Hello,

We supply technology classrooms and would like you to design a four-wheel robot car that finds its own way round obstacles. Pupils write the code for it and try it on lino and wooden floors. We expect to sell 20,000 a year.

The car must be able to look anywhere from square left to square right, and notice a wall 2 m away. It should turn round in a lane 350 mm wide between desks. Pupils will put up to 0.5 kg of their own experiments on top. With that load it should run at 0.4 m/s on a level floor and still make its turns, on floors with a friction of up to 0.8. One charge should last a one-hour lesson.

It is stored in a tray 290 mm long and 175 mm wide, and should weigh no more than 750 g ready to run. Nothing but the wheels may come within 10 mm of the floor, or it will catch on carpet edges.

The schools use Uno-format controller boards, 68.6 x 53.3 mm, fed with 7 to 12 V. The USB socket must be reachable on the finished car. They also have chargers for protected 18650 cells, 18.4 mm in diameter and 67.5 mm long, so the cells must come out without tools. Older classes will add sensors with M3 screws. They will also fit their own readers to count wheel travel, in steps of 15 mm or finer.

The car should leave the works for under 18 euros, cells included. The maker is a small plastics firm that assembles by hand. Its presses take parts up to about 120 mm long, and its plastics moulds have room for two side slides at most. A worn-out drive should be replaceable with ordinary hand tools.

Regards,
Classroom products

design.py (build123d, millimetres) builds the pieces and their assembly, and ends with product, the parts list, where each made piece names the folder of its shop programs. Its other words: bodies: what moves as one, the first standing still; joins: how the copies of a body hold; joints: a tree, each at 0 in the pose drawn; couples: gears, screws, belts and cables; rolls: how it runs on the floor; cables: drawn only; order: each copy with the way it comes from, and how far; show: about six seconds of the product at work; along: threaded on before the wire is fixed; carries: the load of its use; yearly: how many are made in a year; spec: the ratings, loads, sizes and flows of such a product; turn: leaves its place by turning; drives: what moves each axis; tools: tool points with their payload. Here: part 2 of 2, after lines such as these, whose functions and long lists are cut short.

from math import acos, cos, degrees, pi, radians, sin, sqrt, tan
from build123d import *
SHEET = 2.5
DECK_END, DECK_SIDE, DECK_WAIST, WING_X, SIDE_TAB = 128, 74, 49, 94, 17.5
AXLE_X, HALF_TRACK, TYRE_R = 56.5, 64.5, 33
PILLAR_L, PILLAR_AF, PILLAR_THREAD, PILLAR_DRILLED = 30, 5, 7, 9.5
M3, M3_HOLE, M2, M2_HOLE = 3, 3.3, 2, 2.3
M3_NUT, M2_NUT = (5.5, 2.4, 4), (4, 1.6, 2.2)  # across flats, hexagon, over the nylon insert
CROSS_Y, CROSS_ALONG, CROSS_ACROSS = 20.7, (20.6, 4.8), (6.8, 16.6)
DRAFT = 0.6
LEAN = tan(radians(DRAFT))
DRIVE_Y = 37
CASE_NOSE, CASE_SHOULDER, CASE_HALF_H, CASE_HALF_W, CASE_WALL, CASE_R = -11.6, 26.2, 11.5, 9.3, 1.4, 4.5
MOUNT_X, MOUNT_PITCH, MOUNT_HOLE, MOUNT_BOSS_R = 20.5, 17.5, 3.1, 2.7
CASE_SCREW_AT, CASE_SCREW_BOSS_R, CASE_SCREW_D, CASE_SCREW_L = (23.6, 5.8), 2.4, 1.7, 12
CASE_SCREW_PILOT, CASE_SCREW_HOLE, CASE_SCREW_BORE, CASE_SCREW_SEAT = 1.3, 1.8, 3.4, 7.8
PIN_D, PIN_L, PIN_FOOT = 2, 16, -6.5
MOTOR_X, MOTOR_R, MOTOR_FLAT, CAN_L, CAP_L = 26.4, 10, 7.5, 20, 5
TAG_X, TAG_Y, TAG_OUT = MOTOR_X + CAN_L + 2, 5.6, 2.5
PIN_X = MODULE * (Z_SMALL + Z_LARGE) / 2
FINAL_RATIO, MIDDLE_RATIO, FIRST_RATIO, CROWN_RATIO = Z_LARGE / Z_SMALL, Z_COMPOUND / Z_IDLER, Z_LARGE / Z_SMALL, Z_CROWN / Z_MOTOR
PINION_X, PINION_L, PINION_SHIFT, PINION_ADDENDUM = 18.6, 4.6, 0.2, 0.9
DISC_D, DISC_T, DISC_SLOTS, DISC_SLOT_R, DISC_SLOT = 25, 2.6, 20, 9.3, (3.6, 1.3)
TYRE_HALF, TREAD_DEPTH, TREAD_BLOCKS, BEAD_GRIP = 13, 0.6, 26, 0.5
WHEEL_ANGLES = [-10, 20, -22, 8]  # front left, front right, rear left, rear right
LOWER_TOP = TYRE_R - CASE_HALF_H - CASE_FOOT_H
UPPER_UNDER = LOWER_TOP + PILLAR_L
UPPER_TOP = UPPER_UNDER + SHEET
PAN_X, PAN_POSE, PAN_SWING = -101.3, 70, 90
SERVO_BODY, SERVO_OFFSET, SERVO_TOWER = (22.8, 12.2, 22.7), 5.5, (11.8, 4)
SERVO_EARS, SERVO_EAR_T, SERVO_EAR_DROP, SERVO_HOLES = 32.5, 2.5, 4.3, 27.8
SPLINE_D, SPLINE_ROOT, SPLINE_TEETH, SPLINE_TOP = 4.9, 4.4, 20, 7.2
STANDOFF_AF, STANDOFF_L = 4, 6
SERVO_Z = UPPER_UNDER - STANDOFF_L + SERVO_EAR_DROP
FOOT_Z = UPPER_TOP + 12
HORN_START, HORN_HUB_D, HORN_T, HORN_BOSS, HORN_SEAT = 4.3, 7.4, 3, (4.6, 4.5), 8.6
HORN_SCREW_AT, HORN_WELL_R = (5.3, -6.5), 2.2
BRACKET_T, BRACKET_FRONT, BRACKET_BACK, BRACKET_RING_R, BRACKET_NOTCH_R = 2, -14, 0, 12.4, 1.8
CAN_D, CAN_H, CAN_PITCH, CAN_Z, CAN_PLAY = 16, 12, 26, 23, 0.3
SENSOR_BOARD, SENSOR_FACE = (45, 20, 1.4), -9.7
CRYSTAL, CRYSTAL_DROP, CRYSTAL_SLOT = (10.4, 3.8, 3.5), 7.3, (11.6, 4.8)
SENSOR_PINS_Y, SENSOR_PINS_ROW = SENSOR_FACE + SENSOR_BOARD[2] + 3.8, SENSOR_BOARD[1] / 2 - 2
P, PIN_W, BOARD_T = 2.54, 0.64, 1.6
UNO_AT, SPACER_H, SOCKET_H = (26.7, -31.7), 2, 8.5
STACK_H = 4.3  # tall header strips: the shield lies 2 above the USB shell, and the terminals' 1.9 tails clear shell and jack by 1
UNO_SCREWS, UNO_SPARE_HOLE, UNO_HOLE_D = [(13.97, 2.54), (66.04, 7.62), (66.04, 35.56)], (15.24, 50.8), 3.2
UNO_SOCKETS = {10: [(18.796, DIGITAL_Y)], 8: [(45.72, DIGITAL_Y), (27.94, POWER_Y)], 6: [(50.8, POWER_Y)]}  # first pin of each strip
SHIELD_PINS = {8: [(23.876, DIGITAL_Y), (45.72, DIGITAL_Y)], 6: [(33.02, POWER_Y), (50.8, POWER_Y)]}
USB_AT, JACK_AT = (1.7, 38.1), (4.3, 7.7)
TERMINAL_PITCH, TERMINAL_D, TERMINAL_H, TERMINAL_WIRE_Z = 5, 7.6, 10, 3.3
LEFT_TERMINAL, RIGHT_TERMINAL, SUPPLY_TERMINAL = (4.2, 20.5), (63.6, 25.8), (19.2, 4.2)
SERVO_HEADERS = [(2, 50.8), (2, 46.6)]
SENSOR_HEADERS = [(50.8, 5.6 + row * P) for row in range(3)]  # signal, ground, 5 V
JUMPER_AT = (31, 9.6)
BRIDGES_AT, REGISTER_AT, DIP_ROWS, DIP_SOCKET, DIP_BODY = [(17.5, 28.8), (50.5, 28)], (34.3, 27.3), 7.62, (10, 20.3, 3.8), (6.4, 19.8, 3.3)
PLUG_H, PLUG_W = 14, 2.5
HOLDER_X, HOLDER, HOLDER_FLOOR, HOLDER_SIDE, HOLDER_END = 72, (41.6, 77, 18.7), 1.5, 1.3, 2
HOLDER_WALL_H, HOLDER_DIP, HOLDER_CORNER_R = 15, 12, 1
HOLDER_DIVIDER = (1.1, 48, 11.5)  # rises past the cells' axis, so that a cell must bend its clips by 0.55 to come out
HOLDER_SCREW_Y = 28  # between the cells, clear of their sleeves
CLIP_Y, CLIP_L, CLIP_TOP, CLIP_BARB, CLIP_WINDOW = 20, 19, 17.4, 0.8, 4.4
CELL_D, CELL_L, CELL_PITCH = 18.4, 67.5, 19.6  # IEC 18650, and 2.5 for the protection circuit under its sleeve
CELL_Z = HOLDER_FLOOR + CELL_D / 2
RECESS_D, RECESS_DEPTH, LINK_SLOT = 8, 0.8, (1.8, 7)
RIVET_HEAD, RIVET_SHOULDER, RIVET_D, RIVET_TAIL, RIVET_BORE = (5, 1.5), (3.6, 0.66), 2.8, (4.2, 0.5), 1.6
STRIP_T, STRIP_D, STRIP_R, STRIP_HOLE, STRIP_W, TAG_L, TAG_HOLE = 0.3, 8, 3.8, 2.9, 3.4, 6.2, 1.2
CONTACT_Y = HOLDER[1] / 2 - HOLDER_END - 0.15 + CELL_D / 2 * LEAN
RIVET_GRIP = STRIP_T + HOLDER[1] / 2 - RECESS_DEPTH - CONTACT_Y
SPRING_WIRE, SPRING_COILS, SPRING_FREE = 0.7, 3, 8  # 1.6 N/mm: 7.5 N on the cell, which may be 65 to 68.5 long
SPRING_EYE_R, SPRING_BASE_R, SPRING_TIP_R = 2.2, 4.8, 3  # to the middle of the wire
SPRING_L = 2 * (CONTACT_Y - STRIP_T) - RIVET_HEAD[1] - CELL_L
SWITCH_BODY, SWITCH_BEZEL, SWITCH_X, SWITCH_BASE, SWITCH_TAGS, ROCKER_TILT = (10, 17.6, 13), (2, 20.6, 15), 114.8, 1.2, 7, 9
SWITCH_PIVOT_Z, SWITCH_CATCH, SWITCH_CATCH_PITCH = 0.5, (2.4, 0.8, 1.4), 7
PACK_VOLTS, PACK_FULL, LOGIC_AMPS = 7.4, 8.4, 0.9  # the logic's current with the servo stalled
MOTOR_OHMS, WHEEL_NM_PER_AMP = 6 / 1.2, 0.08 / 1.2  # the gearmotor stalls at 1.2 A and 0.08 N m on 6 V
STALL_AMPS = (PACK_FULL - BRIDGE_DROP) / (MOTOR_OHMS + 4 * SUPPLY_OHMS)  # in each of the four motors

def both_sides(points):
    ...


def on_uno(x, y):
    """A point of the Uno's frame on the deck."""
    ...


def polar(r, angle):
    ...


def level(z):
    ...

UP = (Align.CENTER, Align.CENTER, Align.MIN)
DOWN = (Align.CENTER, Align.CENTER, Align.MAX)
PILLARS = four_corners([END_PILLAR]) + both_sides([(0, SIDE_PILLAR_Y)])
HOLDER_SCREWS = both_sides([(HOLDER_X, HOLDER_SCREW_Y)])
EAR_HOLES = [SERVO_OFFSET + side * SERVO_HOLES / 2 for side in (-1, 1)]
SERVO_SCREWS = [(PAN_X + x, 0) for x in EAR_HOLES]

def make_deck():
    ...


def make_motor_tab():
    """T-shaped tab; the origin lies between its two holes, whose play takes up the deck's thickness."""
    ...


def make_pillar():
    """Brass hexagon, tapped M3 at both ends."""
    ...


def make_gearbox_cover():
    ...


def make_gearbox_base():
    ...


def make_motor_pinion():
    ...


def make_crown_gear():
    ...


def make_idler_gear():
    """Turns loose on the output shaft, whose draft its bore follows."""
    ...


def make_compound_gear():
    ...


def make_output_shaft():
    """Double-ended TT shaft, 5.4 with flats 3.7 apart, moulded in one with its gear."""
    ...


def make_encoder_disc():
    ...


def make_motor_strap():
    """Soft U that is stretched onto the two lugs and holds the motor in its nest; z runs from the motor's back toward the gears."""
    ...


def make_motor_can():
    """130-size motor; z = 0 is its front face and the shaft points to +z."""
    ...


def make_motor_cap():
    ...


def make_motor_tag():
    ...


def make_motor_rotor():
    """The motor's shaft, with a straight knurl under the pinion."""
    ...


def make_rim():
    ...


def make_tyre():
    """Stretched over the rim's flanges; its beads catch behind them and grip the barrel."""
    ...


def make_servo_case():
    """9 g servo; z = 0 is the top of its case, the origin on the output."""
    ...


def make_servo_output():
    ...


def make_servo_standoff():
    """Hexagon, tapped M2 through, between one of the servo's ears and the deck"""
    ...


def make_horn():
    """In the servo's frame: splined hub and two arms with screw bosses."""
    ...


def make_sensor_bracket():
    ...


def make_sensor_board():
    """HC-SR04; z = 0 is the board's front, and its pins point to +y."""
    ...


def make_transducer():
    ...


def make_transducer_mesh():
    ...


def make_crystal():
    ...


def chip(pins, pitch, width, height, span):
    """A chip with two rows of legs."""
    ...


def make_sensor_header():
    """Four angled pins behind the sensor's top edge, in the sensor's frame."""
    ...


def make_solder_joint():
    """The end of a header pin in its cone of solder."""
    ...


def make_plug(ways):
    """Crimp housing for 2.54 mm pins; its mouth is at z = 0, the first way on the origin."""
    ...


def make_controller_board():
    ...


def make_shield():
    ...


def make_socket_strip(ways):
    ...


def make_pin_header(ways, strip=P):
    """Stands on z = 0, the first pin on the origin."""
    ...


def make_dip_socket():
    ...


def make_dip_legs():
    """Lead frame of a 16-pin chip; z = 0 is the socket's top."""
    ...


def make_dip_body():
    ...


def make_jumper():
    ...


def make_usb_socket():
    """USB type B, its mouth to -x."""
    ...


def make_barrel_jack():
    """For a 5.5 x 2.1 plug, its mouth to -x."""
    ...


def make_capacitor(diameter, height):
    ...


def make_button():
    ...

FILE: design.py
def make_terminal_block(ways):
    """Screw terminal; the wires go in from -y."""
    back, front = TERMINAL_D / 2, -TERMINAL_D / 2
    with BuildPart() as block:
        with BuildSketch(Plane.YZ):
            Polygon((front, 0), (back, 0), (back, 6), (back - 1.3, TERMINAL_H), (front + 1.1, TERMINAL_H), (front, 6.6), align=None)
        extrude(amount=ways * TERMINAL_PITCH / 2, both=True)
        with GridLocations(TERMINAL_PITCH, 0, ways, 1):
            with Locations((0, 0, TERMINAL_H)):
                Cylinder(1.85, 5, align=DOWN, mode=Mode.SUBTRACT)
            with Locations((0, -1, TERMINAL_WIRE_Z)):
                Box(3.6, TERMINAL_D - 2, 4.4, mode=Mode.SUBTRACT)
        with Locations((0, 0, TERMINAL_H)), GridLocations(TERMINAL_PITCH, 0, ways - 1, 1):
            Box(0.4, TERMINAL_D, 0.4, align=DOWN, mode=Mode.SUBTRACT)
        with Locations((0, back, TERMINAL_H - 1.5)), GridLocations(TERMINAL_PITCH, 0, ways, 1):  # a vent slit behind each screw
            Box(0.6, 3, 2.5, align=DOWN, mode=Mode.SUBTRACT)
    return block.part


def make_terminal_clamp():
    with BuildPart() as clamp:
        with Locations((0, -0.7, TERMINAL_WIRE_Z)):
            Box(3.6, 5, 4.4)
            Cylinder(1.2, 5, rotation=(90, 0, 0), mode=Mode.SUBTRACT)
        with Locations((0, 0, TERMINAL_WIRE_Z + 2.2)):
            Cylinder(1.7, 3, align=UP)
        with Locations((0, 0, TERMINAL_WIRE_Z + 5.2)):
            Box(3.6, 0.6, 1.6, mode=Mode.SUBTRACT)
    return clamp.part


def make_spacer():
    with BuildPart() as spacer:
        Cylinder(2.75, SPACER_H, align=UP)
        Hole(1.6)
    return spacer.part


# ================================================================ supply
BARB_X = (CELL_PITCH + CELL_D) / 2 - CLIP_BARB
BARB_Z = CELL_Z + sqrt((CELL_D / 2 + 0.1) ** 2 - (CELL_D / 2 - CLIP_BARB) ** 2)


def holder_room():
    with BuildPart(mode=Mode.PRIVATE) as room:
        with BuildSketch(level(HOLDER_FLOOR)):
            Rectangle(HOLDER[0] - 2 * HOLDER_SIDE, HOLDER[1] - 2 * HOLDER_END - 0.3)
        extrude(amount=HOLDER[2], taper=-DRAFT)
    return room.part


def clip_windows():
    """Openings in the floor through which the mould forms the clips' undersides."""
    with BuildPart(mode=Mode.PRIVATE) as windows:
        with BuildSketch(), GridLocations(HOLDER[0] - 2 * HOLDER_SIDE - CLIP_WINDOW + 0.6, 2 * CLIP_Y, 2, 2):
            Rectangle(CLIP_WINDOW, CLIP_L + 0.6)
        extrude(amount=BARB_Z, taper=DRAFT)
    return windows.part


def make_cell_holder():
    width, length, height = HOLDER
    with BuildPart() as holder:
        # tray: the side walls dip between the clips, the end walls stand higher
        with BuildSketch(Plane.XZ) as end:
            Trapezoid(width, height, 90 - DRAFT, align=(Align.CENTER, Align.MIN))
            fillet(end.vertices().group_by(Axis.Y)[-1], 3)
        extrude(amount=length / 2, both=True)
        fillet(holder.edges().filter_by(lambda e: abs(e.center().Y) > length / 2 - 0.1 and e.center().Z > 0.1), HOLDER_CORNER_R)
        add([holder_room(), clip_windows()], mode=Mode.SUBTRACT)
        with BuildSketch(Plane.YZ):
            with Locations((0, HOLDER_WALL_H)):
                Trapezoid(length - 2 * HOLDER_END - 5, height - HOLDER_WALL_H, 115, align=(Align.CENTER, Align.MIN))
            with Locations((0, HOLDER_DIP)):
                Trapezoid(2 * CLIP_Y - CLIP_L - 5, HOLDER_WALL_H - HOLDER_DIP, 115, align=(Align.CENTER, Align.MIN))
        extrude(amount=width, both=True, mode=Mode.SUBTRACT)
        with BuildSketch(level(HOLDER_FLOOR)):
            Rectangle(*HOLDER_DIVIDER[:2])
        extrude(amount=HOLDER_DIVIDER[2], taper=DRAFT)
        # clips that lean over the cells
        outer = width / 2 - HOLDER_WALL_H * LEAN
        with BuildSketch(Plane.XZ.offset(CLIP_Y)):
            Polygon((outer - 0.8, BARB_Z - 2), (outer, HOLDER_WALL_H), (BARB_X + 1.3, CLIP_TOP), (BARB_X + 0.5, CLIP_TOP), (BARB_X, BARB_Z + 0.8), (BARB_X, BARB_Z), align=None)
            mirror(about=Plane.YZ)
        clips = extrude(amount=CLIP_L / 2, both=True)
        mirror(clips, about=Plane.XZ)
        # rivet holes and the slot between them, in both ends
        for way in (-1, 1):
            wall = Plane((0, way * length / 2, CELL_Z), x_dir=(1, 0, 0), z_dir=(0, way, 0))
            with Locations(wall), GridLocations(CELL_PITCH, 0, 2, 1):
                CounterBoreHole(STRIP_HOLE / 2, RECESS_D / 2, RECESS_DEPTH, depth=HOLDER_END + 0.5)
            with BuildSketch(wall), Locations((0, way * 2)):
                SlotOverall(LINK_SLOT[1], LINK_SLOT[0], rotation=90)
            extrude(amount=-HOLDER_END - 0.5, mode=Mode.SUBTRACT)
        with Locations((0, 0, HOLDER_FLOOR)), GridLocations(0, 2 * HOLDER_SCREW_Y, 1, 2):
            CounterSinkHole(M2_HOLE / 2, 2.3, counter_sink_angle=90)
    return holder.part


def make_contact_rivet():
    """The head is the cell's plus contact, or pinches the spring's eye, which lies round the shoulder; the hollow tail is rolled over."""
    head_r, head_h = RIVET_HEAD[0] / 2, RIVET_HEAD[1]
    shoulder_r, shoulder_h = RIVET_SHOULDER[0] / 2, RIVET_SHOULDER[1]
    tail_r, end = RIVET_TAIL[0] / 2, -RIVET_GRIP - RIVET_TAIL[1]
    with BuildPart() as rivet:
        with BuildSketch(Plane.XZ) as section:
            Polygon((0, head_h), (0, -RIVET_GRIP + 0.6), (RIVET_BORE / 2, -RIVET_GRIP + 0.4), (RIVET_BORE / 2, end), (tail_r, end), (tail_r, -RIVET_GRIP),
                    (RIVET_D / 2, -RIVET_GRIP), (RIVET_D / 2, 0), (shoulder_r, 0), (shoulder_r, shoulder_h), (head_r, shoulder_h), (head_r, head_h), align=None)
            fillet(section.vertices().filter_by(lambda v: v.X > 0 and (v.Y > head_h - 0.01 or v.Y < end + 0.01)), 0.3)
        revolve(axis=Axis.Z)
    return rivet.part


def make_link_strip():
    """Puts the two cells in series."""
    with BuildPart() as strip:
        with BuildSketch():
            RectangleRounded(CELL_PITCH + STRIP_D, STRIP_D, STRIP_R)
            with GridLocations(CELL_PITCH, 0, 2, 1):
                Circle(STRIP_HOLE / 2, mode=Mode.SUBTRACT)
        extrude(amount=STRIP_T)
    return strip.part


def tag_corners():
    """The solder tag's outline: x, y and radius of each corner."""
    r, w = STRIP_D / 2, STRIP_W / 2
    half = [(r, -r, STRIP_R), (r, r, r - w - 0.6), (w, r, 0.5), (w, TAG_L + w, w - 0.2)]
    return half + [(-x, y, radius) for x, y, radius in reversed(half)]


def make_solder_tag():
    with BuildPart() as tag:
        with BuildSketch() as outline:
            Polygon(*[corner[:2] for corner in tag_corners()], align=None)
            for x, y, radius in tag_corners():
                fillet(outline.vertices().sort_by_distance((x, y, 0))[0], radius)
            Circle(STRIP_HOLE / 2, mode=Mode.SUBTRACT)
            with Locations((0, TAG_L)):
                Circle(TAG_HOLE / 2, mode=Mode.SUBTRACT)
        extrude(amount=STRIP_T)
    return tag.part


def make_contact_spring():
    """Conical battery spring as it is fitted. Its base turn winds in to a flat eye for the rivet, whose head passes through the tip."""
    low, high, steps = SPRING_WIRE / 2, SPRING_L - SPRING_WIRE / 2, 12
    stations = [(-1.25, SPRING_EYE_R, low), (-0.5, SPRING_EYE_R, low), (0, SPRING_BASE_R, low), (SPRING_COILS, SPRING_TIP_R, high), (SPRING_COILS + 0.5, SPRING_TIP_R, high)]  # turns, radius, height
    points = []
    for first, last in zip(stations, stations[1:]):
        count = round(steps * (last[0] - first[0]))
        for k in range(bool(points), count + 1):
            turns, r, z = (a + (b - a) * k / count for a, b in zip(first, last))
            points.append((*polar(r, 2 * pi * turns), z))
    with BuildPart() as spring:
        with BuildLine():
            path = Spline(*points)
        with BuildSketch(Plane(path @ 0, z_dir=path % 0)):
            Circle(SPRING_WIRE / 2)
        sweep(path=path)
    return spring.part


def make_cell():
    with BuildPart() as cell:
        Cylinder(CELL_D / 2, CELL_L - 1.2, align=UP)
        fillet(cell.edges().filter_by(GeomType.CIRCLE), 0.5)
        Cylinder(3.3, CELL_L, align=UP)
    return cell.part


def switch_catches(z):
    """The four lugs by which the base is caught in the body's sides."""
    with BuildPart(mode=Mode.PRIVATE) as catches:
        with Locations((0, 0, z)), GridLocations(SWITCH_CATCH_PITCH, SWITCH_BODY[2] - SWITCH_CATCH[1], 2, 2):
            Box(*SWITCH_CATCH, align=UP)
    return catches.part


def make_switch_body():
    """Panel rocker switch; z = 0 is the back of its bezel, and it rocks about y."""
    depth, length, width = SWITCH_BODY
    with BuildPart() as body:
        Box(length, width, depth, align=DOWN)
        Box(SWITCH_BEZEL[1], SWITCH_BEZEL[2], SWITCH_BEZEL[0], align=UP)
        chamfer(body.edges().group_by(Axis.Z)[-1], 0.6)
        with BuildSketch(Plane.XZ):
            Polygon((length / 2, -depth + 1), (length / 2 + 1.2, -2.5), (length / 2 + 0.6, -0.8), (length / 2, -0.8), align=None)
            mirror(about=Plane.YZ)
        extrude(amount=2.5, both=True)
        with Locations((0, 0, SWITCH_BEZEL[0])):
            Box(length - 2.6, width - 3, 6, align=DOWN, mode=Mode.SUBTRACT)
        with Locations((0, 0, SWITCH_PIVOT_Z)):
            Cylinder(1.05, width - 1, rotation=(90, 0, 0), mode=Mode.SUBTRACT)
        with Locations((0, 0, -3)), GridLocations(0, width, 1, 2):  # a dimple in each side
            Cylinder(0.7, 1, rotation=(90, 0, 0), mode=Mode.SUBTRACT)
        add(switch_catches(-depth), mode=Mode.SUBTRACT)
    return body.part


def make_switch_base():
    with BuildPart() as base:
        Box(SWITCH_BODY[1], SWITCH_BODY[2], SWITCH_BASE, align=DOWN)
        add(switch_catches(0))
    return base.part


def make_switch_tag():
    with BuildPart() as tag:
        Box(0.6, 3.6, 5, align=DOWN)
        with Locations((0, 0, -3.4)):
            Cylinder(0.8, 1, rotation=(0, 90, 0), mode=Mode.SUBTRACT)
    return tag.part


def make_switch_rocker():
    with BuildPart() as rocker:
        with BuildSketch(Plane.XZ):
            with BuildLine():
                Polyline((-6.7, 3.4), (-7, -1.5), (7, -1.5), (6.7, 3.4))
                ThreePointArc((6.7, 3.4), (0, 2.5), (-6.7, 3.4))
            make_face()
        extrude(amount=SWITCH_BODY[2] / 2 - 1.7, both=True)
        Cylinder(1, SWITCH_BODY[2] - 1.2, rotation=(90, 0, 0))
    return rocker.part


# ================================================================ standard parts
def make_pan_screw(d, length, head_d, head_h, point=0.3):
    with BuildPart() as screw:
        with BuildSketch(Plane.XZ):
            with BuildLine():
                Polyline((0.28 * head_d, head_h), (0, head_h), (0, -length), (max(d / 2 - point, 0.15), -length), (d / 2, point - length), (d / 2, 0), (head_d / 2, 0), (head_d / 2, 0.42 * head_h))
                TangentArc((head_d / 2, 0.42 * head_h), (0.28 * head_d, head_h), tangent=(0, 1))
            make_face()
        revolve(axis=Axis.Z)
        with Locations((0, 0, head_h)), PolarLocations(0, 2, angular_range=180):
            Box(0.5 * head_d, 0.12 * head_d, 0.6 * head_h, align=DOWN, mode=Mode.SUBTRACT)
    return screw.part


def make_countersunk_screw(d, length, head_d):
    with BuildPart() as screw:
        Cylinder(d / 2, length, align=DOWN)
        Cone(d / 2, head_d / 2, (head_d - d) / 2, align=DOWN)
        with BuildSketch():
            RegularPolygon(0.33 * d, 6, major_radius=False)
        extrude(amount=-0.45 * d, mode=Mode.SUBTRACT)
    return screw.part


def make_hex_nut(d, across_flats, height):
    with BuildPart() as nut:
        with BuildSketch():
            RegularPolygon(across_flats / 2, 6, major_radius=False)
        extrude(amount=height)
        with BuildSketch(Plane.XZ):
            Polygon((d / 2, 0), (across_flats / 2, 0), (0.7 * across_flats, height / 3), (0.7 * across_flats, 2 * height / 3), (across_flats / 2, height), (d / 2, height), align=None)
        revolve(axis=Axis.Z, mode=Mode.INTERSECT)
    return nut.part


def make_lock_nut(d, across_flats, height, overall):
    with BuildPart() as nut:
        add(make_hex_nut(d, across_flats, height))
        with Locations((0, 0, height)):
            Cone(0.47 * across_flats, 0.4 * across_flats, overall - height, align=UP)
        Hole(d / 2)
    return nut.part


def make_gear_pin():
    with BuildPart() as pin:
        Cylinder(PIN_D / 2, PIN_L, align=UP)
        chamfer(pin.edges().filter_by(GeomType.CIRCLE), 0.2)
    return pin.part


# ================================================================ places
FLIP = Rot(180, 0, 0)
CORNERS = {"front left": (-1, -1), "front right": (-1, 1), "rear left": (1, -1), "rear right": (1, 1)}
DRIVES = [Location(Plane((end * AXLE_X, side * DRIVE_Y, TYRE_R), x_dir=(-end, 0, 0), z_dir=(0, side, 0))) for end, side in CORNERS.values()]
TURNED = list(zip(DRIVES, WHEEL_ANGLES))
ALONG_MOTOR = Location(Plane((0, 0, 0), x_dir=(0, 0, -1), z_dir=(-1, 0, 0)))
MOTOR = Pos(MOTOR_X + 0.05, 0, 0) * ALONG_MOTOR
ON_PIN = Pos(PIN_X, 0, 0)
WHEEL = Pos(0, 0, HALF_TRACK - DRIVE_Y)
MOUNT_HOLES = [Pos(MOUNT_X, y) for _, y in both_sides([(0, MOUNT_PITCH / 2)])]
SERVO = Pos(PAN_X, 0, SERVO_Z)
PANNED = Rot(0, 0, PAN_POSE - 90)
HEAD = Pos(PAN_X, 0, FOOT_Z) * PANNED
SENSOR = HEAD * Pos(0, SENSOR_FACE, CAN_Z) * Rot(90, 0, 0)
SENSOR_PLUGS = [HEAD * Pos((k - 1.5) * P, SENSOR_PINS_Y, CAN_Z + SENSOR_BOARD[1] / 2 - 1) for k in range(4)]
UNO = Pos(*UNO_AT, UPPER_TOP + SPACER_H) * Rot(0, 0, 90)
UNO_TOP = UNO * Pos(0, 0, BOARD_T)
SHIELD = UNO_TOP * Pos(0, 0, SOCKET_H + STACK_H)
SHIELD_TOP = SHIELD * Pos(0, 0, BOARD_T)
MOTOR_TERMINALS = [SHIELD_TOP * Pos(*LEFT_TERMINAL) * Rot(0, 0, -90), SHIELD_TOP * Pos(*RIGHT_TERMINAL) * Rot(0, 0, 90)]
POWER_TERMINAL = SHIELD_TOP * Pos(*SUPPLY_TERMINAL)
CLAMPS = [block * Pos((k - (ways - 1) / 2) * TERMINAL_PITCH, 0) for block, ways in zip([*MOTOR_TERMINALS, POWER_TERMINAL], (5, 5, 2)) for k in range(ways)]
SHIELD_PLUGS = [SHIELD_TOP * Pos(SENSOR_HEADERS[row][0] + pin * P, SENSOR_HEADERS[row][1], P) for row, pin in ((1, 5), (0, 5), (0, 4), (2, 5))]  # ground, echo, trigger, 5 V
SERVO_PLUG = SHIELD_TOP * Pos(*SERVO_HEADERS[0], P)
TRAY = Pos(HOLDER_X, 0, UPPER_TOP)
END_WALLS = [TRAY * Location(Plane((0, way * CONTACT_Y, CELL_Z), x_dir=(way, 0, 0), z_dir=(0, -way, 0))) for way in (-1, 1)]
CONTACTS = [wall * Pos(side * CELL_PITCH / 2, 0, STRIP_T) for wall in END_WALLS for side in (1, -1)]  # spring, stud, spring, stud
ON_WALL = Rot(-DRAFT, 0, 0)  # strip and tags lie flat on the drafted end walls
SWITCH = Location(Plane((SWITCH_X, 0, UPPER_TOP + SWITCH_BODY[2] / 2), x_dir=(0, 1, 0), z_dir=(1, 0, 0)))
SWITCH_LUGS = [SWITCH * Pos(x, 0, -SWITCH_BODY[0] - SWITCH_BASE) for x in (-SWITCH_TAGS / 2, SWITCH_TAGS / 2)]

if __name__ == "__main__":
    deck, tab, pillar = make_deck(), make_motor_tab(), make_pillar()
    base, cover, pin, strap, disc = make_gearbox_base(), make_gearbox_cover(), make_gear_pin(), make_motor_strap(), make_encoder_disc()
    pinion, crown, idler, compound, shaft = make_motor_pinion(), make_crown_gear(), make_idler_gear(), make_compound_gear(), make_output_shaft()
    can, cap, motor_tag, rotor, rim, tyre = make_motor_can(), make_motor_cap(), make_motor_tag(), make_motor_rotor(), make_rim(), make_tyre()
    m3x8, m3x10, m3x30 = (make_pan_screw(M3, length, 5.6, 2.4) for length in (8, 10, 30))
    m2x5, m2x6, holder_screw = make_pan_screw(M2, 5, 4, 1.6), make_pan_screw(M2, 6, 4, 1.6), make_countersunk_screw(M2, 8, 4.5)
    case_screw, horn_screw = make_pan_screw(CASE_SCREW_D, CASE_SCREW_L, 3.2, 1.4, 1.3), make_pan_screw(2.2, 6.5, 4.2, 1.8, 1.7)
    m3_nut, m2_nut, spacer, standoff = make_lock_nut(M3, *M3_NUT), make_lock_nut(M2, *M2_NUT), make_spacer(), make_servo_standoff()
    board_nut = make_hex_nut(M3, *M3_NUT[:2])
    transducer, mesh, soic, plug = make_transducer(), make_transducer_mesh(), chip(14, 1.27, 3.9, 1.6, 6), make_plug(1)
    socket_8, header_3, header_6 = make_socket_strip(8), make_pin_header(3), make_pin_header(6)
    stack_6, stack_8 = make_pin_header(6, STACK_H), make_pin_header(8, STACK_H)
    terminal, clamp, capacitor = make_terminal_block(5), make_terminal_clamp(), make_capacitor(6.3, 5.6)
    rivet, solder_tag, spring, cell, switch_tag = make_contact_rivet(), make_solder_tag(), make_contact_spring(), make_cell(), make_switch_tag()
    dip_socket, dip_body, dip_legs, solder_joint = make_dip_socket(), make_dip_body(), make_dip_legs(), make_solder_joint()
    uno_holes = [on_uno(*hole) for hole in UNO_SCREWS]
    to_idler = FINAL_RATIO * MIDDLE_RATIO
    to_crown = to_idler * FIRST_RATIO
    assembly = Compound(children=[
        *[Pos(0, 0, z) * deck for z in (LOWER_TOP - SHEET, UPPER_UNDER)],  # Deck
        *[Pos(x, y, LOWER_TOP) * pillar for x, y in PILLARS],  # Pillar
        *[Pos(x, y, LOWER_TOP - SHEET) * FLIP * m3x8 for x, y in PILLARS],  # Pillar screw
        *[Pos(x, y, UPPER_TOP) * m3x8 for x, y in PILLARS],  # Pillar screw
        *[Pos(end * (AXLE_X - MOUNT_X), side * (DRIVE_Y + way * (CASE_HALF_W + SHEET / 2)) + SHEET / 2, TYRE_R) * Rot(90, 0, 0) * tab for end, side in CORNERS.values() for way in (-1, 1)],  # Motor tab
        *[drive * hole * Pos(0, 0, CASE_HALF_W + SHEET) * m3x30 for drive in DRIVES for hole in MOUNT_HOLES],  # Motor screw
        *[drive * hole * Pos(0, 0, -CASE_HALF_W - SHEET) * FLIP * m3_nut for drive in DRIVES for hole in MOUNT_HOLES],  # Nut
        *[drive * base for drive in DRIVES],  # Gearbox base
        *[drive * cover for drive in DRIVES],  # Gearbox cover
        *[drive * Pos(x, y, CASE_SCREW_SEAT) * case_screw for drive in DRIVES for x, y in both_sides([CASE_SCREW_AT])],  # Gearbox screw
        *[drive * Pos(PIN_X, 0, PIN_FOOT) * pin for drive in DRIVES],  # Gear pin
        *[drive * MOTOR * can for drive in DRIVES],  # Motor can
        *[drive * MOTOR * cap for drive in DRIVES],  # Motor brush cap
        *[drive * MOTOR * Pos(MOTOR_FLAT, y, MOTOR_X - TAG_X) * Rot(90, 0, 0) * motor_tag for drive in DRIVES for y in (-TAG_Y, TAG_Y)],  # Motor tag
        *[drive * MOTOR * rotor for drive in DRIVES],  # Motor rotor
        *[drive * MOTOR * Pos(0, 0, -CAN_L - CAP_L) * strap for drive in DRIVES],  # Motor strap
        *[drive * Pos(PINION_X, 0, 0) * Rot(-a * to_crown * CROWN_RATIO, 0, 0) * Rot(0, 90, 0) * pinion for drive, a in TURNED],  # Motor pinion
        *[drive * ON_PIN * Rot(0, 0, -a * to_crown) * crown for drive, a in TURNED],  # Crown gear
        *[drive * Rot(0, 0, a * to_idler) * idler for drive, a in TURNED],  # Idler gear
        *[drive * ON_PIN * Rot(0, 0, -a * FINAL_RATIO) * compound for drive, a in TURNED],  # Compound gear
        *[drive * Rot(0, 0, a) * shaft for drive, a in TURNED],  # Output shaft
        *[drive * Pos(0, 0, CROSS_Y - DRIVE_Y - DISC_T / 2) * Rot(0, 0, a) * disc for drive, a in TURNED],  # Encoder disc
        *[drive * WHEEL * Rot(0, 0, a) * rim for drive, a in TURNED],  # Rim
        *[drive * WHEEL * Rot(0, 0, a) * tyre for drive, a in TURNED],  # Tyre
        *[SERVO * Pos(x, 0, -SERVO_EAR_DROP) * standoff for x in EAR_HOLES],  # Servo standoff
        SERVO * make_servo_case(),  # Servo case-1
        SERVO * PANNED * make_servo_output(),  # Servo output-1
        *[SERVO * Pos(x, 0, -SERVO_EAR_DROP - SERVO_EAR_T) * FLIP * m2x5 for x in EAR_HOLES],  # Servo screw
        *[Pos(x, y, UPPER_TOP) * m2x5 for x, y in SERVO_SCREWS],  # Servo screw
        SERVO * Pos(0, 0, HORN_SEAT) * m2x6,  # Horn screw-1
        SERVO * PANNED * make_horn(),  # Horn-1
        HEAD * make_sensor_bracket(),  # Sensor bracket-1
        *[HEAD * Pos(side * HORN_SCREW_AT[0], HORN_SCREW_AT[1], BRACKET_T) * horn_screw for side in (-1, 1)],  # Bracket screw
        SENSOR * make_sensor_board(),  # Sensor board-1
        *[SENSOR * Pos(side * CAN_PITCH / 2, 0) * transducer for side in (-1, 1)],  # Transducer
        *[SENSOR * Pos(side * CAN_PITCH / 2, 0, CAN_H - 1.2) * mesh for side in (-1, 1)],  # Transducer mesh
        SENSOR * Pos(0, -CRYSTAL_DROP) * make_crystal(),  # Sensor crystal-1
        *[SENSOR * Pos(x, -1, -SENSOR_BOARD[2]) * FLIP * Rot(0, 0, 90) * soic for x in (-CAN_PITCH / 2, 0, CAN_PITCH / 2)],  # Sensor chip
        SENSOR * make_sensor_header(),  # Sensor header-1
        *[SENSOR * Pos((k - 1.5) * P, SENSOR_PINS_ROW) * solder_joint for k in range(4)],  # Sensor solder joint
        *[place * plug for place in SENSOR_PLUGS + SHIELD_PLUGS],  # Lead plug
        SERVO_PLUG * make_plug(3),  # Servo plug-1
        *[Pos(x, y, UPPER_TOP) * spacer for x, y in uno_holes],  # Board spacer
        *[UNO_TOP * Pos(x, y) * m3x10 for x, y in UNO_SCREWS],  # Board screw
        *[Pos(x, y, UPPER_UNDER) * FLIP * board_nut for x, y in uno_holes],  # Board nut
        UNO * make_controller_board(),  # Controller board-1
        UNO_TOP * Pos(*UNO_SOCKETS[10][0]) * make_socket_strip(10),  # Ten-way socket-1
        *[UNO_TOP * Pos(x, y) * socket_8 for x, y in UNO_SOCKETS[8]],  # Eight-way socket
        UNO_TOP * Pos(*UNO_SOCKETS[6][0]) * make_socket_strip(6),  # Six-way socket-1
        UNO_TOP * Pos(*USB_AT) * make_usb_socket(),  # USB socket-1
        UNO_TOP * Pos(*JACK_AT) * make_barrel_jack(),  # Barrel jack-1
        UNO_TOP * Pos(46.4, 16.4) * chip(28, P, 7, 7, 9.6),  # Microcontroller-1
        UNO_TOP * Pos(20, 35) * chip(16, 1.27, 3.9, 1.6, 6),  # USB chip-1
        UNO_TOP * Pos(7.5, 17.5) * Rot(0, 0, 90) * chip(6, 2.3, 3.5, 1.7, 7),  # Regulator-1
        *[UNO_TOP * Pos(x, 9.5) * capacitor for x in (18.5, 25.5)],  # Controller capacitor
        UNO_TOP * Pos(19, 26) * make_crystal(),  # Controller crystal-1
        UNO_TOP * Pos(5.5, 49.3) * make_button(),  # Controller reset button-1
        SHIELD * make_shield(),  # Motor shield-1
        *[SHIELD * Pos(x, y) * FLIP * stack_8 for x, y in SHIELD_PINS[8]],  # Eight-way header
        *[SHIELD * Pos(x, y) * FLIP * stack_6 for x, y in SHIELD_PINS[6]],  # Six-way stacking header
        *[SHIELD_TOP * Pos(x, y) * header_6 for x, y in SENSOR_HEADERS],  # Six-way header
        *[SHIELD_TOP * Pos(x, y) * header_3 for x, y in SERVO_HEADERS],  # Servo header
        SHIELD_TOP * Pos(*JUMPER_AT) * make_pin_header(2),  # Jumper header-1

        SHIELD_TOP * Pos(*JUMPER_AT, P) * make_jumper(),  # Jumper-1
        *[SHIELD_TOP * Pos(x, y) * dip_socket for x, y in (*BRIDGES_AT, REGISTER_AT)],  # Chip socket
        *[SHIELD_TOP * Pos(x, y, DIP_SOCKET[2]) * dip_body for x, y in BRIDGES_AT],  # Bridge chip
        *[SHIELD_TOP * Pos(x, y, DIP_SOCKET[2]) * dip_legs for x, y in BRIDGES_AT],  # Bridge legs
        SHIELD_TOP * Pos(*REGISTER_AT, DIP_SOCKET[2]) * dip_body,  # Shift register-1
        SHIELD_TOP * Pos(*REGISTER_AT, DIP_SOCKET[2]) * dip_legs,  # Register legs-1
        *[place * terminal for place in MOTOR_TERMINALS],  # Motor terminal
        POWER_TERMINAL * make_terminal_block(2),  # Supply terminal-1
        *[place * clamp for place in CLAMPS],  # Terminal clamp
        TRAY * make_cell_holder(),  # Cell holder-1
        *[Pos(x, y, UPPER_TOP + HOLDER_FLOOR - 0.05) * holder_screw for x, y in HOLDER_SCREWS],  # Holder screw
        *[Pos(x, y, UPPER_UNDER) * FLIP * m2_nut for x, y in HOLDER_SCREWS],  # Holder nut
        END_WALLS[0] * ON_WALL * make_link_strip(),  # Link strip-1
        *[place * Pos(0, 0, -STRIP_T) * ON_WALL * solder_tag for place in CONTACTS[2:]],  # Solder tag
        *[place * rivet for place in CONTACTS],  # Contact rivet
        *[place * spring for place in CONTACTS[::2]],  # Contact spring
        *[place * Pos(0, 0, SPRING_L) * cell for place in CONTACTS[::2]],  # Cell
        SWITCH * make_switch_body(),  # Switch body-1
        SWITCH * Pos(0, 0, -SWITCH_BODY[0]) * make_switch_base(),  # Switch base-1
        *[place * switch_tag for place in SWITCH_LUGS],  # Switch tag
        SWITCH * Pos(0, 0, SWITCH_PIVOT_Z) * Rot(0, ROCKER_TILT, 0) * make_switch_rocker(),  # Switch rocker-1
    ])


# ================================================================ leads
def spot(place, x=0.0, y=0.0, z=0.0):
    return (place * Pos(x, y, z)).position


def lead(d, finish, points, leaves, arrives, first="chassis"):
    points = [Vector(p) for p in points]
    ways = [Vector(leaves), *((b - a) / (b - a).length ** 2 + (c - b) / (c - b).length ** 2 for a, b, c in zip(points, points[1:], points[2:])), Vector(arrives)]
    through = [["chassis" if k else first, [round(v, 2) for v in p], [round(v, 2) for v in way.normalized()]] for k, (p, way) in enumerate(zip(points, ways))]
    return {"d": d, "finish": finish, "through": through}


RED, BLACK, WIRE_D, THIN_WIRE_D = "#d0323c plastic", "black plastic", 1.4, 1.2  # 22 and 26 AWG
MOTOR_ROUTES = {  # above the deck: the way from the slot, and the clamps of the red and the black lead
    "front left": ([(-27, -37, 59.5), (-15, -42.5, 66.5)], (0, 1)), "front right": ([(-31, 33, 61.5), (-24, 39.5, 68), (-15, 43, 72.5)], (8, 9)),
    "rear left": ([(44, -24.5, 61.5), (45.5, -31, 69.5), (35, -40.5, 71), (24, -41, 72.5)], (4, 3)), "rear right": ([(31, 33, 61), (26, 40, 66), (18, 43, 72.5)], (6, 5))}


def motor_leads(name):
    (end, side), (route, clamps) = CORNERS[name], MOTOR_ROUTES[name]
    slot_x, slot_y = AXLE_X - MOUNT_X, DRIVE_Y - CASE_HALF_W - 1.45
    for way, finish, clamp in zip((1, -1), (RED, BLACK), clamps):
        y, apart = side * (slot_y + way * 0.75), Vector(0, 0, 1.6) * (way < 0)
        up = way * end * side  # red is on the + tag of every motor, which is the upper one at the front left and rear right
        tag = (end * (AXLE_X - TAG_X), side * (DRIVE_Y - MOTOR_FLAT - TAG_OUT + 0.5), TYRE_R + up * TAG_Y)
        under = [(end * 14, side * (21 + way), TYRE_R + 5 + up * 4), (end * 24, y - side * 1.5, 45.5), (end * (slot_x - 3), y, 47.1), (end * (slot_x + 2.5), y, 48.3), (end * (slot_x + 4.5), y, UPPER_TOP + 0.5)]
        over = [] if name == "rear left" else [(end * (slot_x + 0.5), y + side * 2, UPPER_TOP + 5.5)]
        yield lead(THIN_WIRE_D, finish, [tag, *under, *over, *(Vector(p) + apart for p in route), spot(CLAMPS[clamp], 0, -5.5, TERMINAL_WIRE_Z), spot(CLAMPS[clamp], 0, -1, TERMINAL_WIRE_Z)],
                   (end * 0.3, -side, 0), (0, -side, 0))


def sensor_leads():
    arch = [(-97, -3, 127.5), (-84.5, 0, 139), (-66.5, 6, 146), (-43, 12, 146.5), (-18, 18, 133.5), (7, 24, 115), (18, 29, 99.5)]
    for k, finish in enumerate((BLACK, "white plastic", "grey plastic", "#7a2a5a plastic")):
        apart = Vector(0.4, -1, -0.7) * (k - 1.5) * 1.15
        yield lead(WIRE_D, finish, [spot(SENSOR_PLUGS[k], z=PLUG_H - 2.5), *(Vector(p) + apart for p in arch), spot(SHIELD_PLUGS[k], z=PLUG_H - 2.5)], (0, 0, 1), (0, 0, -1), "head")


def servo_leads():
    route = [(-114.5, -8, 29), (-107, -24, 31.5), (-92, -38, 34.5), (-79, -33, 42), (-66, -21.5, 46.5), (-57, -CROSS_Y, 50.5), (-56, -21, 57.5), (-62, -21, 74.5), (-63.5, -21, 85.5),
             (-57, -23, 94.5), (-45, -24, 98), (-32, -26.5, 96.5)]
    for k, finish in enumerate(("#6b3a22 plastic", "#d8401e plastic", "#f0a030 plastic")):
        apart = Vector(0, 1.2, 0) * (k - 1)
        start = spot(SERVO, SERVO_OFFSET - SERVO_BODY[0] / 2, 0, 3.5 - SERVO_BODY[2]) + apart
        yield lead(THIN_WIRE_D, finish, [start, *(Vector(p) + apart for p in route), spot(SERVO_PLUG, k * P, 0, PLUG_H - 2.5)], (-1, 0, 0), (0, 0, -1))


def supply_leads():
    minus, plus = (spot(place, 0, TAG_L, WIRE_D / 2) for place in CONTACTS[2:])
    to_shield, from_cells = (spot(place, z=-4.5) for place in SWITCH_LUGS)
    live, ground = ([spot(place, 0, y, TERMINAL_WIRE_Z) for y in (-5.5, -1)] for place in CLAMPS[10:])
    yield lead(WIRE_D, BLACK, [minus, (80.5, 35, 80.5), (75, 19, 88.5), (61.5, 2, 90.5), (44.5, -9.5, 83.5), (34, -10, 75.5), *ground], (0, 0, 1), (-1, 0, 0))
    yield lead(WIRE_D, RED, [plus, (64, 37.5, 73.5), (69, 42, 73), (80, 45, 68), (92, 41.5, 67), (97.5, 30, 66.5), (95.5, 12, 61.5), from_cells], (0, 0, 1), (1, -0.7, 0))
    yield lead(WIRE_D, RED, [to_shield, (94.8, 3, 65.5), (89, 15.5, 75.5), (72, 22, 82.5), (53, 21, 83.5), (35, 11, 80.5), (31, 2, 72), (35, -4, 65), (37.5, -12, 68.5), *live], (-1, 0.3, 0.5), (-1, 0, 0))


# ================================================================ product
def copies(piece, first, last=None):
    return [f"{piece}-{n}" for n in range(first, (last or first) + 1)]


def put(names, way=(0, 0, 1), travel=40):
    return {"put": names, "from": list(way), "travel": travel}


def made(folder, material, finish, **more):
    return {"folder": folder, "material": material, "finish": finish, **more}


def unit(name, finish, material, grams, **more):
    return {"bought": name, "finish": finish, "material": material, "grams": grams, **more}


def tapped(d, pitch, start, end):
    return {"male": False, "d": d, "pitch": pitch, "from": [0, 0, start], "to": [0, 0, end]}


DOWNWARD = (0, 0, -1)
bodies = {"chassis": ["Deck-1"], "rocker": ["Switch rocker-1"],
          "head": ["Servo output-1", "Horn screw-1", "Horn-1", "Sensor bracket-1", *copies("Bracket screw", 1, 2), "Sensor board-1", *copies("Transducer", 1, 2),
                   *copies("Transducer mesh", 1, 2), "Sensor crystal-1", *copies("Sensor chip", 1, 3), "Sensor header-1", *copies("Sensor solder joint", 1, 4), *copies("Lead plug", 1, 4)]}
joints, couples, drives, joins, gearmotors, mounting, wheels = [], [], [], [], [], [], []
for n, (name, (end, side)) in enumerate(CORNERS.items(), 1):
    out, inward, axle, across = (0, side, 0), (0, -side, 0), list(spot(DRIVES[n - 1])), [0, -1, 0]
    on_pin, pair = list(spot(DRIVES[n - 1], PIN_X)), (2 * n - 1, 2 * n)
    wheel = f"{name} wheel"
    bodies |= {wheel: [f"{piece}-{n}" for piece in ("Output shaft", "Rim", "Tyre", "Encoder disc")], f"{name} compound": [f"Compound gear-{n}"],
               f"{name} idler": [f"Idler gear-{n}"], f"{name} crown": [f"Crown gear-{n}"], f"{name} rotor": [f"Motor rotor-{n}", f"Motor pinion-{n}"]}
    for body, at, axis in (("wheel", axle, across), ("compound", on_pin, across), ("idler", axle, across), ("crown", on_pin, across), ("rotor", axle, [end * side, 0, 0])):
        joints.append({"name": f"{name} {body}", "type": "hinge", "on": "chassis", "moves": f"{name} {body}", "at": at, "axis": axis})
    couples += [{"follows": f"{name} compound", "drive": wheel, "ratio": -FINAL_RATIO, "between": [f"Compound gear-{n}", f"Output shaft-{n}"]},
                {"follows": f"{name} idler", "drive": f"{name} compound", "ratio": -MIDDLE_RATIO, "between": [f"Idler gear-{n}", f"Compound gear-{n}"]},
                {"follows": f"{name} crown", "drive": f"{name} idler", "ratio": -FIRST_RATIO, "between": [f"Crown gear-{n}", f"Idler gear-{n}"]},
                {"follows": f"{name} rotor", "drive": f"{name} crown", "ratio": CROWN_RATIO, "between": [f"Motor pinion-{n}", f"Crown gear-{n}"]}]
    # Rated is the torque at the bridge's 0.6 A. The peak is the stall behind the bridge on full cells; at 7.4 V it is 0.053 N m.
    drives.append({"joint": wheel, "by": [f"Motor can-{n}", f"Motor rotor-{n}"], "rated": 0.035, "peak": round(STALL_AMPS * WHEEL_NM_PER_AMP, 3), "speed": 1200})
    # The "snaps" are a tyre stretched on and a strap hooked on; the gear pin's press only steadies it between two blind holes
    joins += [[f"Motor pinion-{n}", f"Motor rotor-{n}", "press"], [f"Rim-{n}", f"Output shaft-{n}", "press"], [f"Encoder disc-{n}", f"Output shaft-{n}", "press"],
              [f"Tyre-{n}", f"Rim-{n}", "snap"], [f"Gear pin-{n}", f"Gearbox base-{n}", "press"], [f"Motor strap-{n}", f"Gearbox base-{n}", "snap"],
              [f"Motor strap-{n}", f"Gearbox cover-{n}", "snap"]]
    gearmotors += [
        {"group": f"motor {n}", "steps": [{"put": [f"Motor can-{n}", f"Motor brush cap-{n}", *copies("Motor tag", *pair), f"Motor rotor-{n}"]}, put([f"Motor pinion-{n}"], (end, 0, 0), 12)]},
        {"group": f"gearmotor {n}", "steps": [
            {"put": [f"Gearbox base-{n}"]}, put([f"Gear pin-{n}"], out, 20), put([f"Crown gear-{n}"], out, 20), put([f"@motor {n}"], out, 25), put([f"Idler gear-{n}"], out, 20),
            put([f"Compound gear-{n}"], out, 15), put([f"Output shaft-{n}"], out, 35), put([f"Gearbox cover-{n}"], out, 25), put(copies("Gearbox screw", *pair), out, 20),
            put([f"Motor strap-{n}"], (-end, 0, 0), 30), put([f"Encoder disc-{n}"], inward, 10),
            put([f"Motor tab-{pair[1]}"], out, 15), put(copies("Motor screw", *pair), out)]},
        {"group": wheel, "steps": [{"put": [f"Rim-{n}"]}, put([f"Tyre-{n}"], out, 30)]}]
    # The gearmotor brings its outer tab and both screws, whose tips find the inner tab; a socket then holds each nut.
    mounting += [put([f"@gearmotor {n}"], out, 15), put(copies("Nut", *pair), inward, 8)]
    wheels.append(put([f"@{wheel}"], out, 20))

LOOKING = (-cos(radians(PAN_POSE)), -sin(radians(PAN_POSE)), 0)
joints += [{"name": "head pan", "type": "hinge", "on": "chassis", "moves": "head", "at": [PAN_X, 0, FOOT_Z], "axis": [0, 0, 1], "range": [-PAN_POSE - PAN_SWING, PAN_SWING - PAN_POSE]},
           {"name": "power switch", "type": "hinge", "on": "chassis", "moves": "rocker", "at": list(spot(SWITCH, z=SWITCH_PIVOT_Z)), "axis": [0, 0, 1], "range": [-2 * ROCKER_TILT, 0],
            "holds_by": ["Switch rocker-1", "Switch body-1"]}]
drives.append({"joint": "head pan", "by": ["Servo case-1", "Servo output-1"], "rated": 0.04, "peak": 0.13, "speed": 460})
TOP_PARTS = [*copies("Six-way header", 1, 3), *copies("Servo header", 1, 2), "Jumper header-1", *copies("Chip socket", 1, 3)]
CHIPS = [("Bridge chip-1", "Bridge legs-1"), ("Bridge chip-2", "Bridge legs-2"), ("Shift register-1", "Register legs-1")]
UNDER_PARTS = [*copies("Eight-way header", 1, 2), *copies("Six-way stacking header", 1, 2)]
BLOCKS = [*copies("Motor terminal", 1, 2), "Supply terminal-1"]
joins += [[part, "Motor shield-1", "solder"] for part in TOP_PARTS + UNDER_PARTS + BLOCKS]
joins += [[pins, socket, "press"] for pins, socket in zip(UNDER_PARTS, ("Ten-way socket-1", "Eight-way socket-1", "Eight-way socket-2", "Six-way socket-1"))]
joins += [[f"Lead plug-{n}", header, "press"] for n, header in enumerate(["Sensor header-1"] * 4 + [f"Six-way header-{k}" for k in (2, 1, 1, 3)], 1)]
joins += [[legs, f"Chip socket-{n}", "press"] for n, (_, legs) in enumerate(CHIPS, 1)]
joins += [[f"Contact rivet-{n}", "Cell holder-1", "stake"] for n in range(1, 5)]
joins += [["Servo plug-1", "Servo header-1", "press"], ["Jumper-1", "Jumper header-1", "press"], ["Contact rivet-1", "Contact spring-1", "stake"], ["Contact rivet-3", "Contact spring-2", "stake"],
          ["Cell-1", "Cell holder-1", "snap"], ["Cell-2", "Cell holder-1", "snap"], ["Switch body-1", "Deck-2", "glue"]]  # the deck's paper is peeled under the switch
joins += [[f"Transducer-{n}", "Sensor bracket-1", "glue"] for n in (1, 2)]  # hot melt round each can

MOTOR_130, SERVO_9G = "130-size brushed DC motor 6 V 1.2 W, knurled shaft", "SG90 hobby servo 5 V 0.13 N m"
HC_SR04, UNO_R3 = "HC-SR04 ultrasonic sensor module 5 V 15 mA", "Uno R3 controller module, 7 to 12 V in, 5 V out"
ROCKER, KF301 = "KCD1 rocker switch 250 V 6 A", "KF301 screw terminal block 5 mm 15 A"
CELL = f"protected 18650 lithium-ion cell 3.7 V 2000 mAh, {CELL_D} x {CELL_L}, whose protection circuit cuts off at 4.25 V, at 2.5 V and at 6 A"
SPRING = f"conical battery contact spring with rivet eye, nickel-plated music wire {SPRING_WIRE}, free length {SPRING_FREE}, 1.6 N/mm"
L293D, HC595 = "L293D dual motor bridge chip, DIP-16, 0.6 A", "74HC595 shift register chip, DIP-16"
YELLOW, WHITE, NAVY, DARK, BLUE = "#e6cd14 plastic", "white plastic", "#12386e plastic", "#1c1c1f plastic", "#1f5fd0 plastic"
CONTROLLER = {"Controller board": (NAVY, "FR4", 11), "Ten-way socket": (DARK, "PA6", 0.7), "Eight-way socket": (DARK, "PA6", 0.6), "Six-way socket": (DARK, "PA6", 0.4),
              "USB socket": ("nickel", "steel", 3.5), "Barrel jack": (DARK, "PA6", 1.5), "Microcontroller": (DARK, "epoxy", 3.5), "USB chip": (DARK, "epoxy", 0.2),
              "Regulator": (DARK, "epoxy", 0.2), "Controller capacitor": ("aluminium", "aluminium", 0.3), "Controller crystal": ("nickel", "steel", 0.5),
              "Controller reset button": ("#b8324a plastic", "PA6", 0.3)}

product = {
    "name": "Four-wheel obstacle avoidance robot car",
    "yearly": 20000,
    "pieces": {
        "Deck": made("deck", "acrylic", "#d3b678 plastic"),  # the protective paper stays on
        "Motor tab": made("motor_tab", "acrylic", "#d3b678 plastic"),
        "Pillar": made("pillar", "brass C360", "brass", threads=[tapped(M3, 0.5, 0, PILLAR_THREAD), tapped(M3, 0.5, PILLAR_L, PILLAR_L - PILLAR_THREAD)]),
        "Gearbox base": made("gearbox_base", "ABS", YELLOW),
        "Gearbox cover": made("gearbox_cover", "ABS", YELLOW),
        "Motor pinion": made("motor_pinion", "acetal (POM)", WHITE),
        "Crown gear": made("crown_gear", "PA6", WHITE),
        "Idler gear": made("idler_gear", "acetal (POM)", WHITE),
        "Compound gear": made("compound_gear", "PA6", WHITE),
        "Output shaft": made("output_shaft", "acetal (POM)", WHITE),
        "Encoder disc": made("encoder_disc", "ABS", "black plastic"),
        "Motor strap": made("motor_strap", "TPU", "clear", flexible=True),
        "Rim": made("rim", "ABS", YELLOW),
        "Tyre": made("tyre", "rubber NR", "black rubber"),
        "Horn": made("horn", "PA6", WHITE),
        "Sensor bracket": made("sensor_bracket", "acrylic", "clear"),
        "Motor shield": made("motor_shield", "FR4", NAVY),
        "Cell holder": made("cell_holder", "PP", "black plastic"),
        "Contact rivet": made("contact_rivet", "brass C260", "brass", set=True),
        "Link strip": made("link_strip", "brass C260", "brass"),
        "Solder tag": made("solder_tag", "brass C260", "brass"),
        "Pillar screw": {"bought": "ISO7045 M3x8"},  # with a nylon locking patch, since liquid lockers craze acrylic
        "Motor screw": {"bought": "ISO7045 M3x30"},
        "Board screw": {"bought": "ISO7045 M3x10"},  # with a nylon locking patch; short enough to clear the rear right gearbox
        "Servo screw": {"bought": "ISO7045 M2x5"},
        "Horn screw": {"bought": "ISO7045 M2x6"},
        "Holder screw": {"bought": "ISO10642 M2x8"},
        "Gearbox screw": {"bought": "TAPPING 1.7x12"},
        "Bracket screw": {"bought": "TAPPING 2.2x6.5"},
        "Nut": {"bought": "ISO10511 M3"},  # nylon inserts against the motors' shaking
        "Board nut": {"bought": "ISO4032 M3"},
        "Holder nut": {"bought": "ISO10511 M2"},
        "Gear pin": {"bought": "ISO2338 2x16"},
        "Board spacer": unit(f"nylon spacer 3.2 x 5.5 x {SPACER_H}", WHITE, "PA6", 0.04),
        "Servo standoff": unit(f"hexagon standoff M2 x {STANDOFF_L}, tapped through", "zinc steel", "steel", 0.5, threads=[tapped(M2, 0.4, 0, STANDOFF_L)]),
        "Contact spring": unit(SPRING, "nickel", "spring steel", 0.3, flexible=True),
        "Cell": {"bought": CELL, "finish": "#0a45e0 plastic", "grams": 46},
        "Motor can": unit(MOTOR_130, "zinc steel", "steel", 15.5),
        "Motor brush cap": unit(MOTOR_130, DARK, "PA6", 1.5),
        "Motor tag": unit(MOTOR_130, "brass", "brass", 0.015),
        "Motor rotor": unit(MOTOR_130, "steel", "steel", 0.9),
        "Servo case": unit(SERVO_9G, "#1a2496 plastic", "ABS", 8.5),
        "Servo output": unit(SERVO_9G, WHITE, "acetal (POM)", 0.5, threads=[tapped(M2, 0.4, SPLINE_TOP, SPLINE_TOP - 6)]),
        "Sensor board": unit(HC_SR04, "#18284a plastic", "FR4", 2.6),
        "Transducer": unit(HC_SR04, "aluminium", "aluminium", 2.2),
        "Transducer mesh": unit(HC_SR04, "black plastic", "PA6", 0.1),
        "Sensor crystal": unit(HC_SR04, "nickel", "steel", 0.5),
        "Sensor chip": unit(HC_SR04, DARK, "epoxy", 0.15),
        "Sensor header": unit(HC_SR04, DARK, "PBT-GF30", 0.18),
        "Sensor solder joint": unit(HC_SR04, "tin", "brass", 0.008),
        **{part: unit(UNO_R3, *made_of) for part, made_of in CONTROLLER.items()},
        "Eight-way header": unit(f"pin header 1 x 8, 2.54 mm, strip {STACK_H} high", DARK, "PBT-GF30", 0.5),
        "Six-way stacking header": unit(f"pin header 1 x 6, 2.54 mm, strip {STACK_H} high", DARK, "PBT-GF30", 0.4),
        "Six-way header": unit("pin header 1 x 6, 2.54 mm", DARK, "PBT-GF30", 0.25),
        "Servo header": unit("pin header 1 x 3, 2.54 mm", DARK, "PBT-GF30", 0.12),
        "Jumper header": unit("pin header 1 x 2, 2.54 mm", DARK, "PBT-GF30", 0.08),
        "Chip socket": unit("DIP-16 socket", DARK, "PA6", 0.8),
        "Bridge chip": unit(L293D, "#2a2c30 plastic", "epoxy", 0.8),
        "Bridge legs": unit(L293D, "tin", "brass", 0.3),
        "Shift register": unit(HC595, "#2a2c30 plastic", "epoxy", 0.8),
        "Register legs": unit(HC595, "tin", "brass", 0.3),
        "Jumper": unit("jumper link 2.54 mm 3 A", "#e8c020 plastic", "PA6", 0.15),
        "Lead plug": unit("crimp plug 1-way, 2.54 mm", DARK, "PA6", 0.15),
        "Servo plug": unit("servo plug 3-way, 2.54 mm", DARK, "PA6", 0.4),
        "Motor terminal": unit(KF301, BLUE, "PA6", 1.5),
        "Supply terminal": unit(KF301, BLUE, "PA6", 0.6),
        "Terminal clamp": unit(KF301, "nickel", "brass", 0.5),
        "Switch body": unit(ROCKER, "#e8e8f0 plastic", "PA6", 2),
        "Switch base": unit(ROCKER, "#8a7434 plastic", "bakelite", 0.4),
        "Switch tag": unit(ROCKER, "nickel", "brass", 0.08),
        "Switch rocker": unit(ROCKER, "#e8e8f0 plastic", "PA6", 0.7),
    },
    "bodies": bodies,
    "joins": joins,
    "joints": joints,
    "couples": couples,
    "drives": drives,
    "tools": [{"on": "Deck-2", "at": [-45, 0, UPPER_TOP], "payload_kg": 0.5}],
    "rolls": {"along": [-1, 0, 0], "wheels": [[f"{name} wheel", f"Tyre-{n}"] for n, name in enumerate(CORNERS, 1)]},
    # Rail +M, 7.4 V (8.4 V full), 1 A running. Starting or stalled the four motors take 3.2 A (3.9 A on full cells, 4.8 A with the servo
    #   stalled too), and the rail sags to 6.6 V, above the controller's limit of 6 V. From the two cells in series a red lead runs through
    #   the rocker switch to J1.1 and a black lead to J1.2. The switch is the stop: it cuts the drives and the controller.
    # The resettable fuse F1 behind J1.1 holds 2.6 A and trips at 5.2 A: it carries all four bridges' rated current, lets starts and laden
    #   turns pass, and ends a short on the shield. Blocked motors are left to their bridges' thermal shutdown.
    # Each cell's own circuit cuts off a short in the leads, deep discharge, and overcharge from an adapter in the barrel jack.
    #   The cells are charged outside.
    # Rail +5V, 0.9 A at most: the controller's regulator, fed from +M through the yellow jumper and VIN.
    # Front left and rear left motor: U1 (L293D, 0.6 A, 1.2 A peak a channel), terminal J2, a red and a black lead each.
    # Rear right and front right motor: U2 (L293D), terminal J3, a red and a black lead each. U3 (74HC595) sets the directions.
    #   The red leads go to the A outputs on the left and to the B outputs on the right, so A high turns all four wheels the same way.
    # Servo: +5V, ground and pin D10 at header J4, three-core lead. Sensor: +5V, ground, trigger A4 and echo A5 at J6 to J8, four leads.
    # There are no brakes, and the encoder discs have no readers.
    "cables": [*(wire for name in CORNERS for wire in motor_leads(name)), *sensor_leads(), *servo_leads(), *supply_leads()],
    "order": [  # the leads are soldered to motors, holder and switch before these are mounted, and clamped in the terminals last
        *gearmotors,
        {"group": "holder", "steps": [
            {"put": ["Cell holder-1"]}, put(["Link strip-1", *copies("Solder tag", 1, 2)], travel=20), put(copies("Contact spring", 1, 2), travel=20),
            put(copies("Contact rivet", 1, 2), (0, 1, 0), 10), put(copies("Contact rivet", 3, 4), (0, -1, 0), 10)]},
        {"group": "servo", "steps": [
            {"put": ["Servo case-1", "Servo output-1"]}, put(copies("Servo standoff", 1, 2), travel=10), put(copies("Servo screw", 1, 2), DOWNWARD, 25)]},
        {"group": "shield", "steps": [
            {"put": ["Motor shield-1"]}, put(UNDER_PARTS, DOWNWARD, 10), *(put([part], travel=12) for part in TOP_PARTS), put([*BLOCKS, *copies("Terminal clamp", 1, len(CLAMPS))], travel=15), put(["Jumper-1"], travel=12),
            *(put(list(pair), travel=12) for pair in CHIPS)]},
        {"group": "head", "steps": [
            {"put": ["Horn-1"]}, put(["Sensor bracket-1"], travel=15), put(copies("Bracket screw", 1, 2)),
            put(["Sensor board-1", *copies("Transducer", 1, 2), *copies("Transducer mesh", 1, 2), "Sensor crystal-1", *copies("Sensor chip", 1, 3), "Sensor header-1",
                 *copies("Sensor solder joint", 1, 4)], [-v for v in LOOKING], 20)]},
        {"group": "upper deck", "steps": [
            {"put": ["Deck-2"]}, put(["@servo"], DOWNWARD, 20), put(copies("Servo screw", 3, 4), travel=15),
            put(copies("Board spacer", 1, 3), travel=10),
            put([f"{part}-1" for part in CONTROLLER] + ["Eight-way socket-2", "Controller capacitor-2"], travel=20),
            put(copies("Board screw", 1, 3), travel=25), put(copies("Board nut", 1, 3), DOWNWARD, 10),
            put(["@holder"], travel=20), put(copies("Holder screw", 1, 2), travel=30), put(copies("Holder nut", 1, 2), DOWNWARD, 10),
            put(["Switch body-1", "Switch base-1", *copies("Switch tag", 1, 2), "Switch rocker-1"], travel=20)]},
        {"put": [f"Motor tab-{n}" for n in (1, 3, 5, 7)]}, put(["Deck-1"]),  # the inner tabs stand in a nest, and the deck comes to rest on their shoulders
        *mounting,
        put(copies("Pillar", 1, 6)), put(copies("Pillar screw", 1, 6), DOWNWARD, 15),
        put(["@upper deck"]), put(copies("Pillar screw", 7, 12), travel=15),
        *wheels,
        put(["@shield"], travel=20),
        put(["@head"], travel=15), put(["Horn screw-1"], travel=50),
        *(put([plug], travel=15) for plug in [*copies("Lead plug", 1, 8), "Servo plug-1"]),
        # each cell is pushed against its spring with its minus end first, and then swung down into the clips
        *({**put([f"Cell-{n}"], travel=25), "turn": {"at": list(spot(place, z=SPRING_L)), "axis": [way, 0, 0], "angle": 10}} for n, place, way in zip((1, 2), CONTACTS[::2], (1, -1))),
    ],
    "show": [
        {"move": {"head pan": -PAN_POSE}, "seconds": 0.6},
        {"move": {"roll": 220}, "seconds": 1.5},
        {"move": {"roll": 120}, "seconds": 0.8},
        {"move": {"head pan": -PAN_POSE - PAN_SWING}, "seconds": 0.6},
        {"move": {"head pan": PAN_SWING - PAN_POSE}, "seconds": 1},
        {"move": {"head pan": -PAN_POSE}, "seconds": 0.5},
        {"move": {"roll": 300}, "seconds": 1.2},
    ],
    "carries": [{"on": ["Deck-2"], "newtons": 5}],
    "spec": {"size": [2 * DECK_END, 2 * (HALF_TRACK + TYRE_HALF), None], "grams": 670, "volts": PACK_VOLTS, "watts": 7, "run_hours": 1},
}
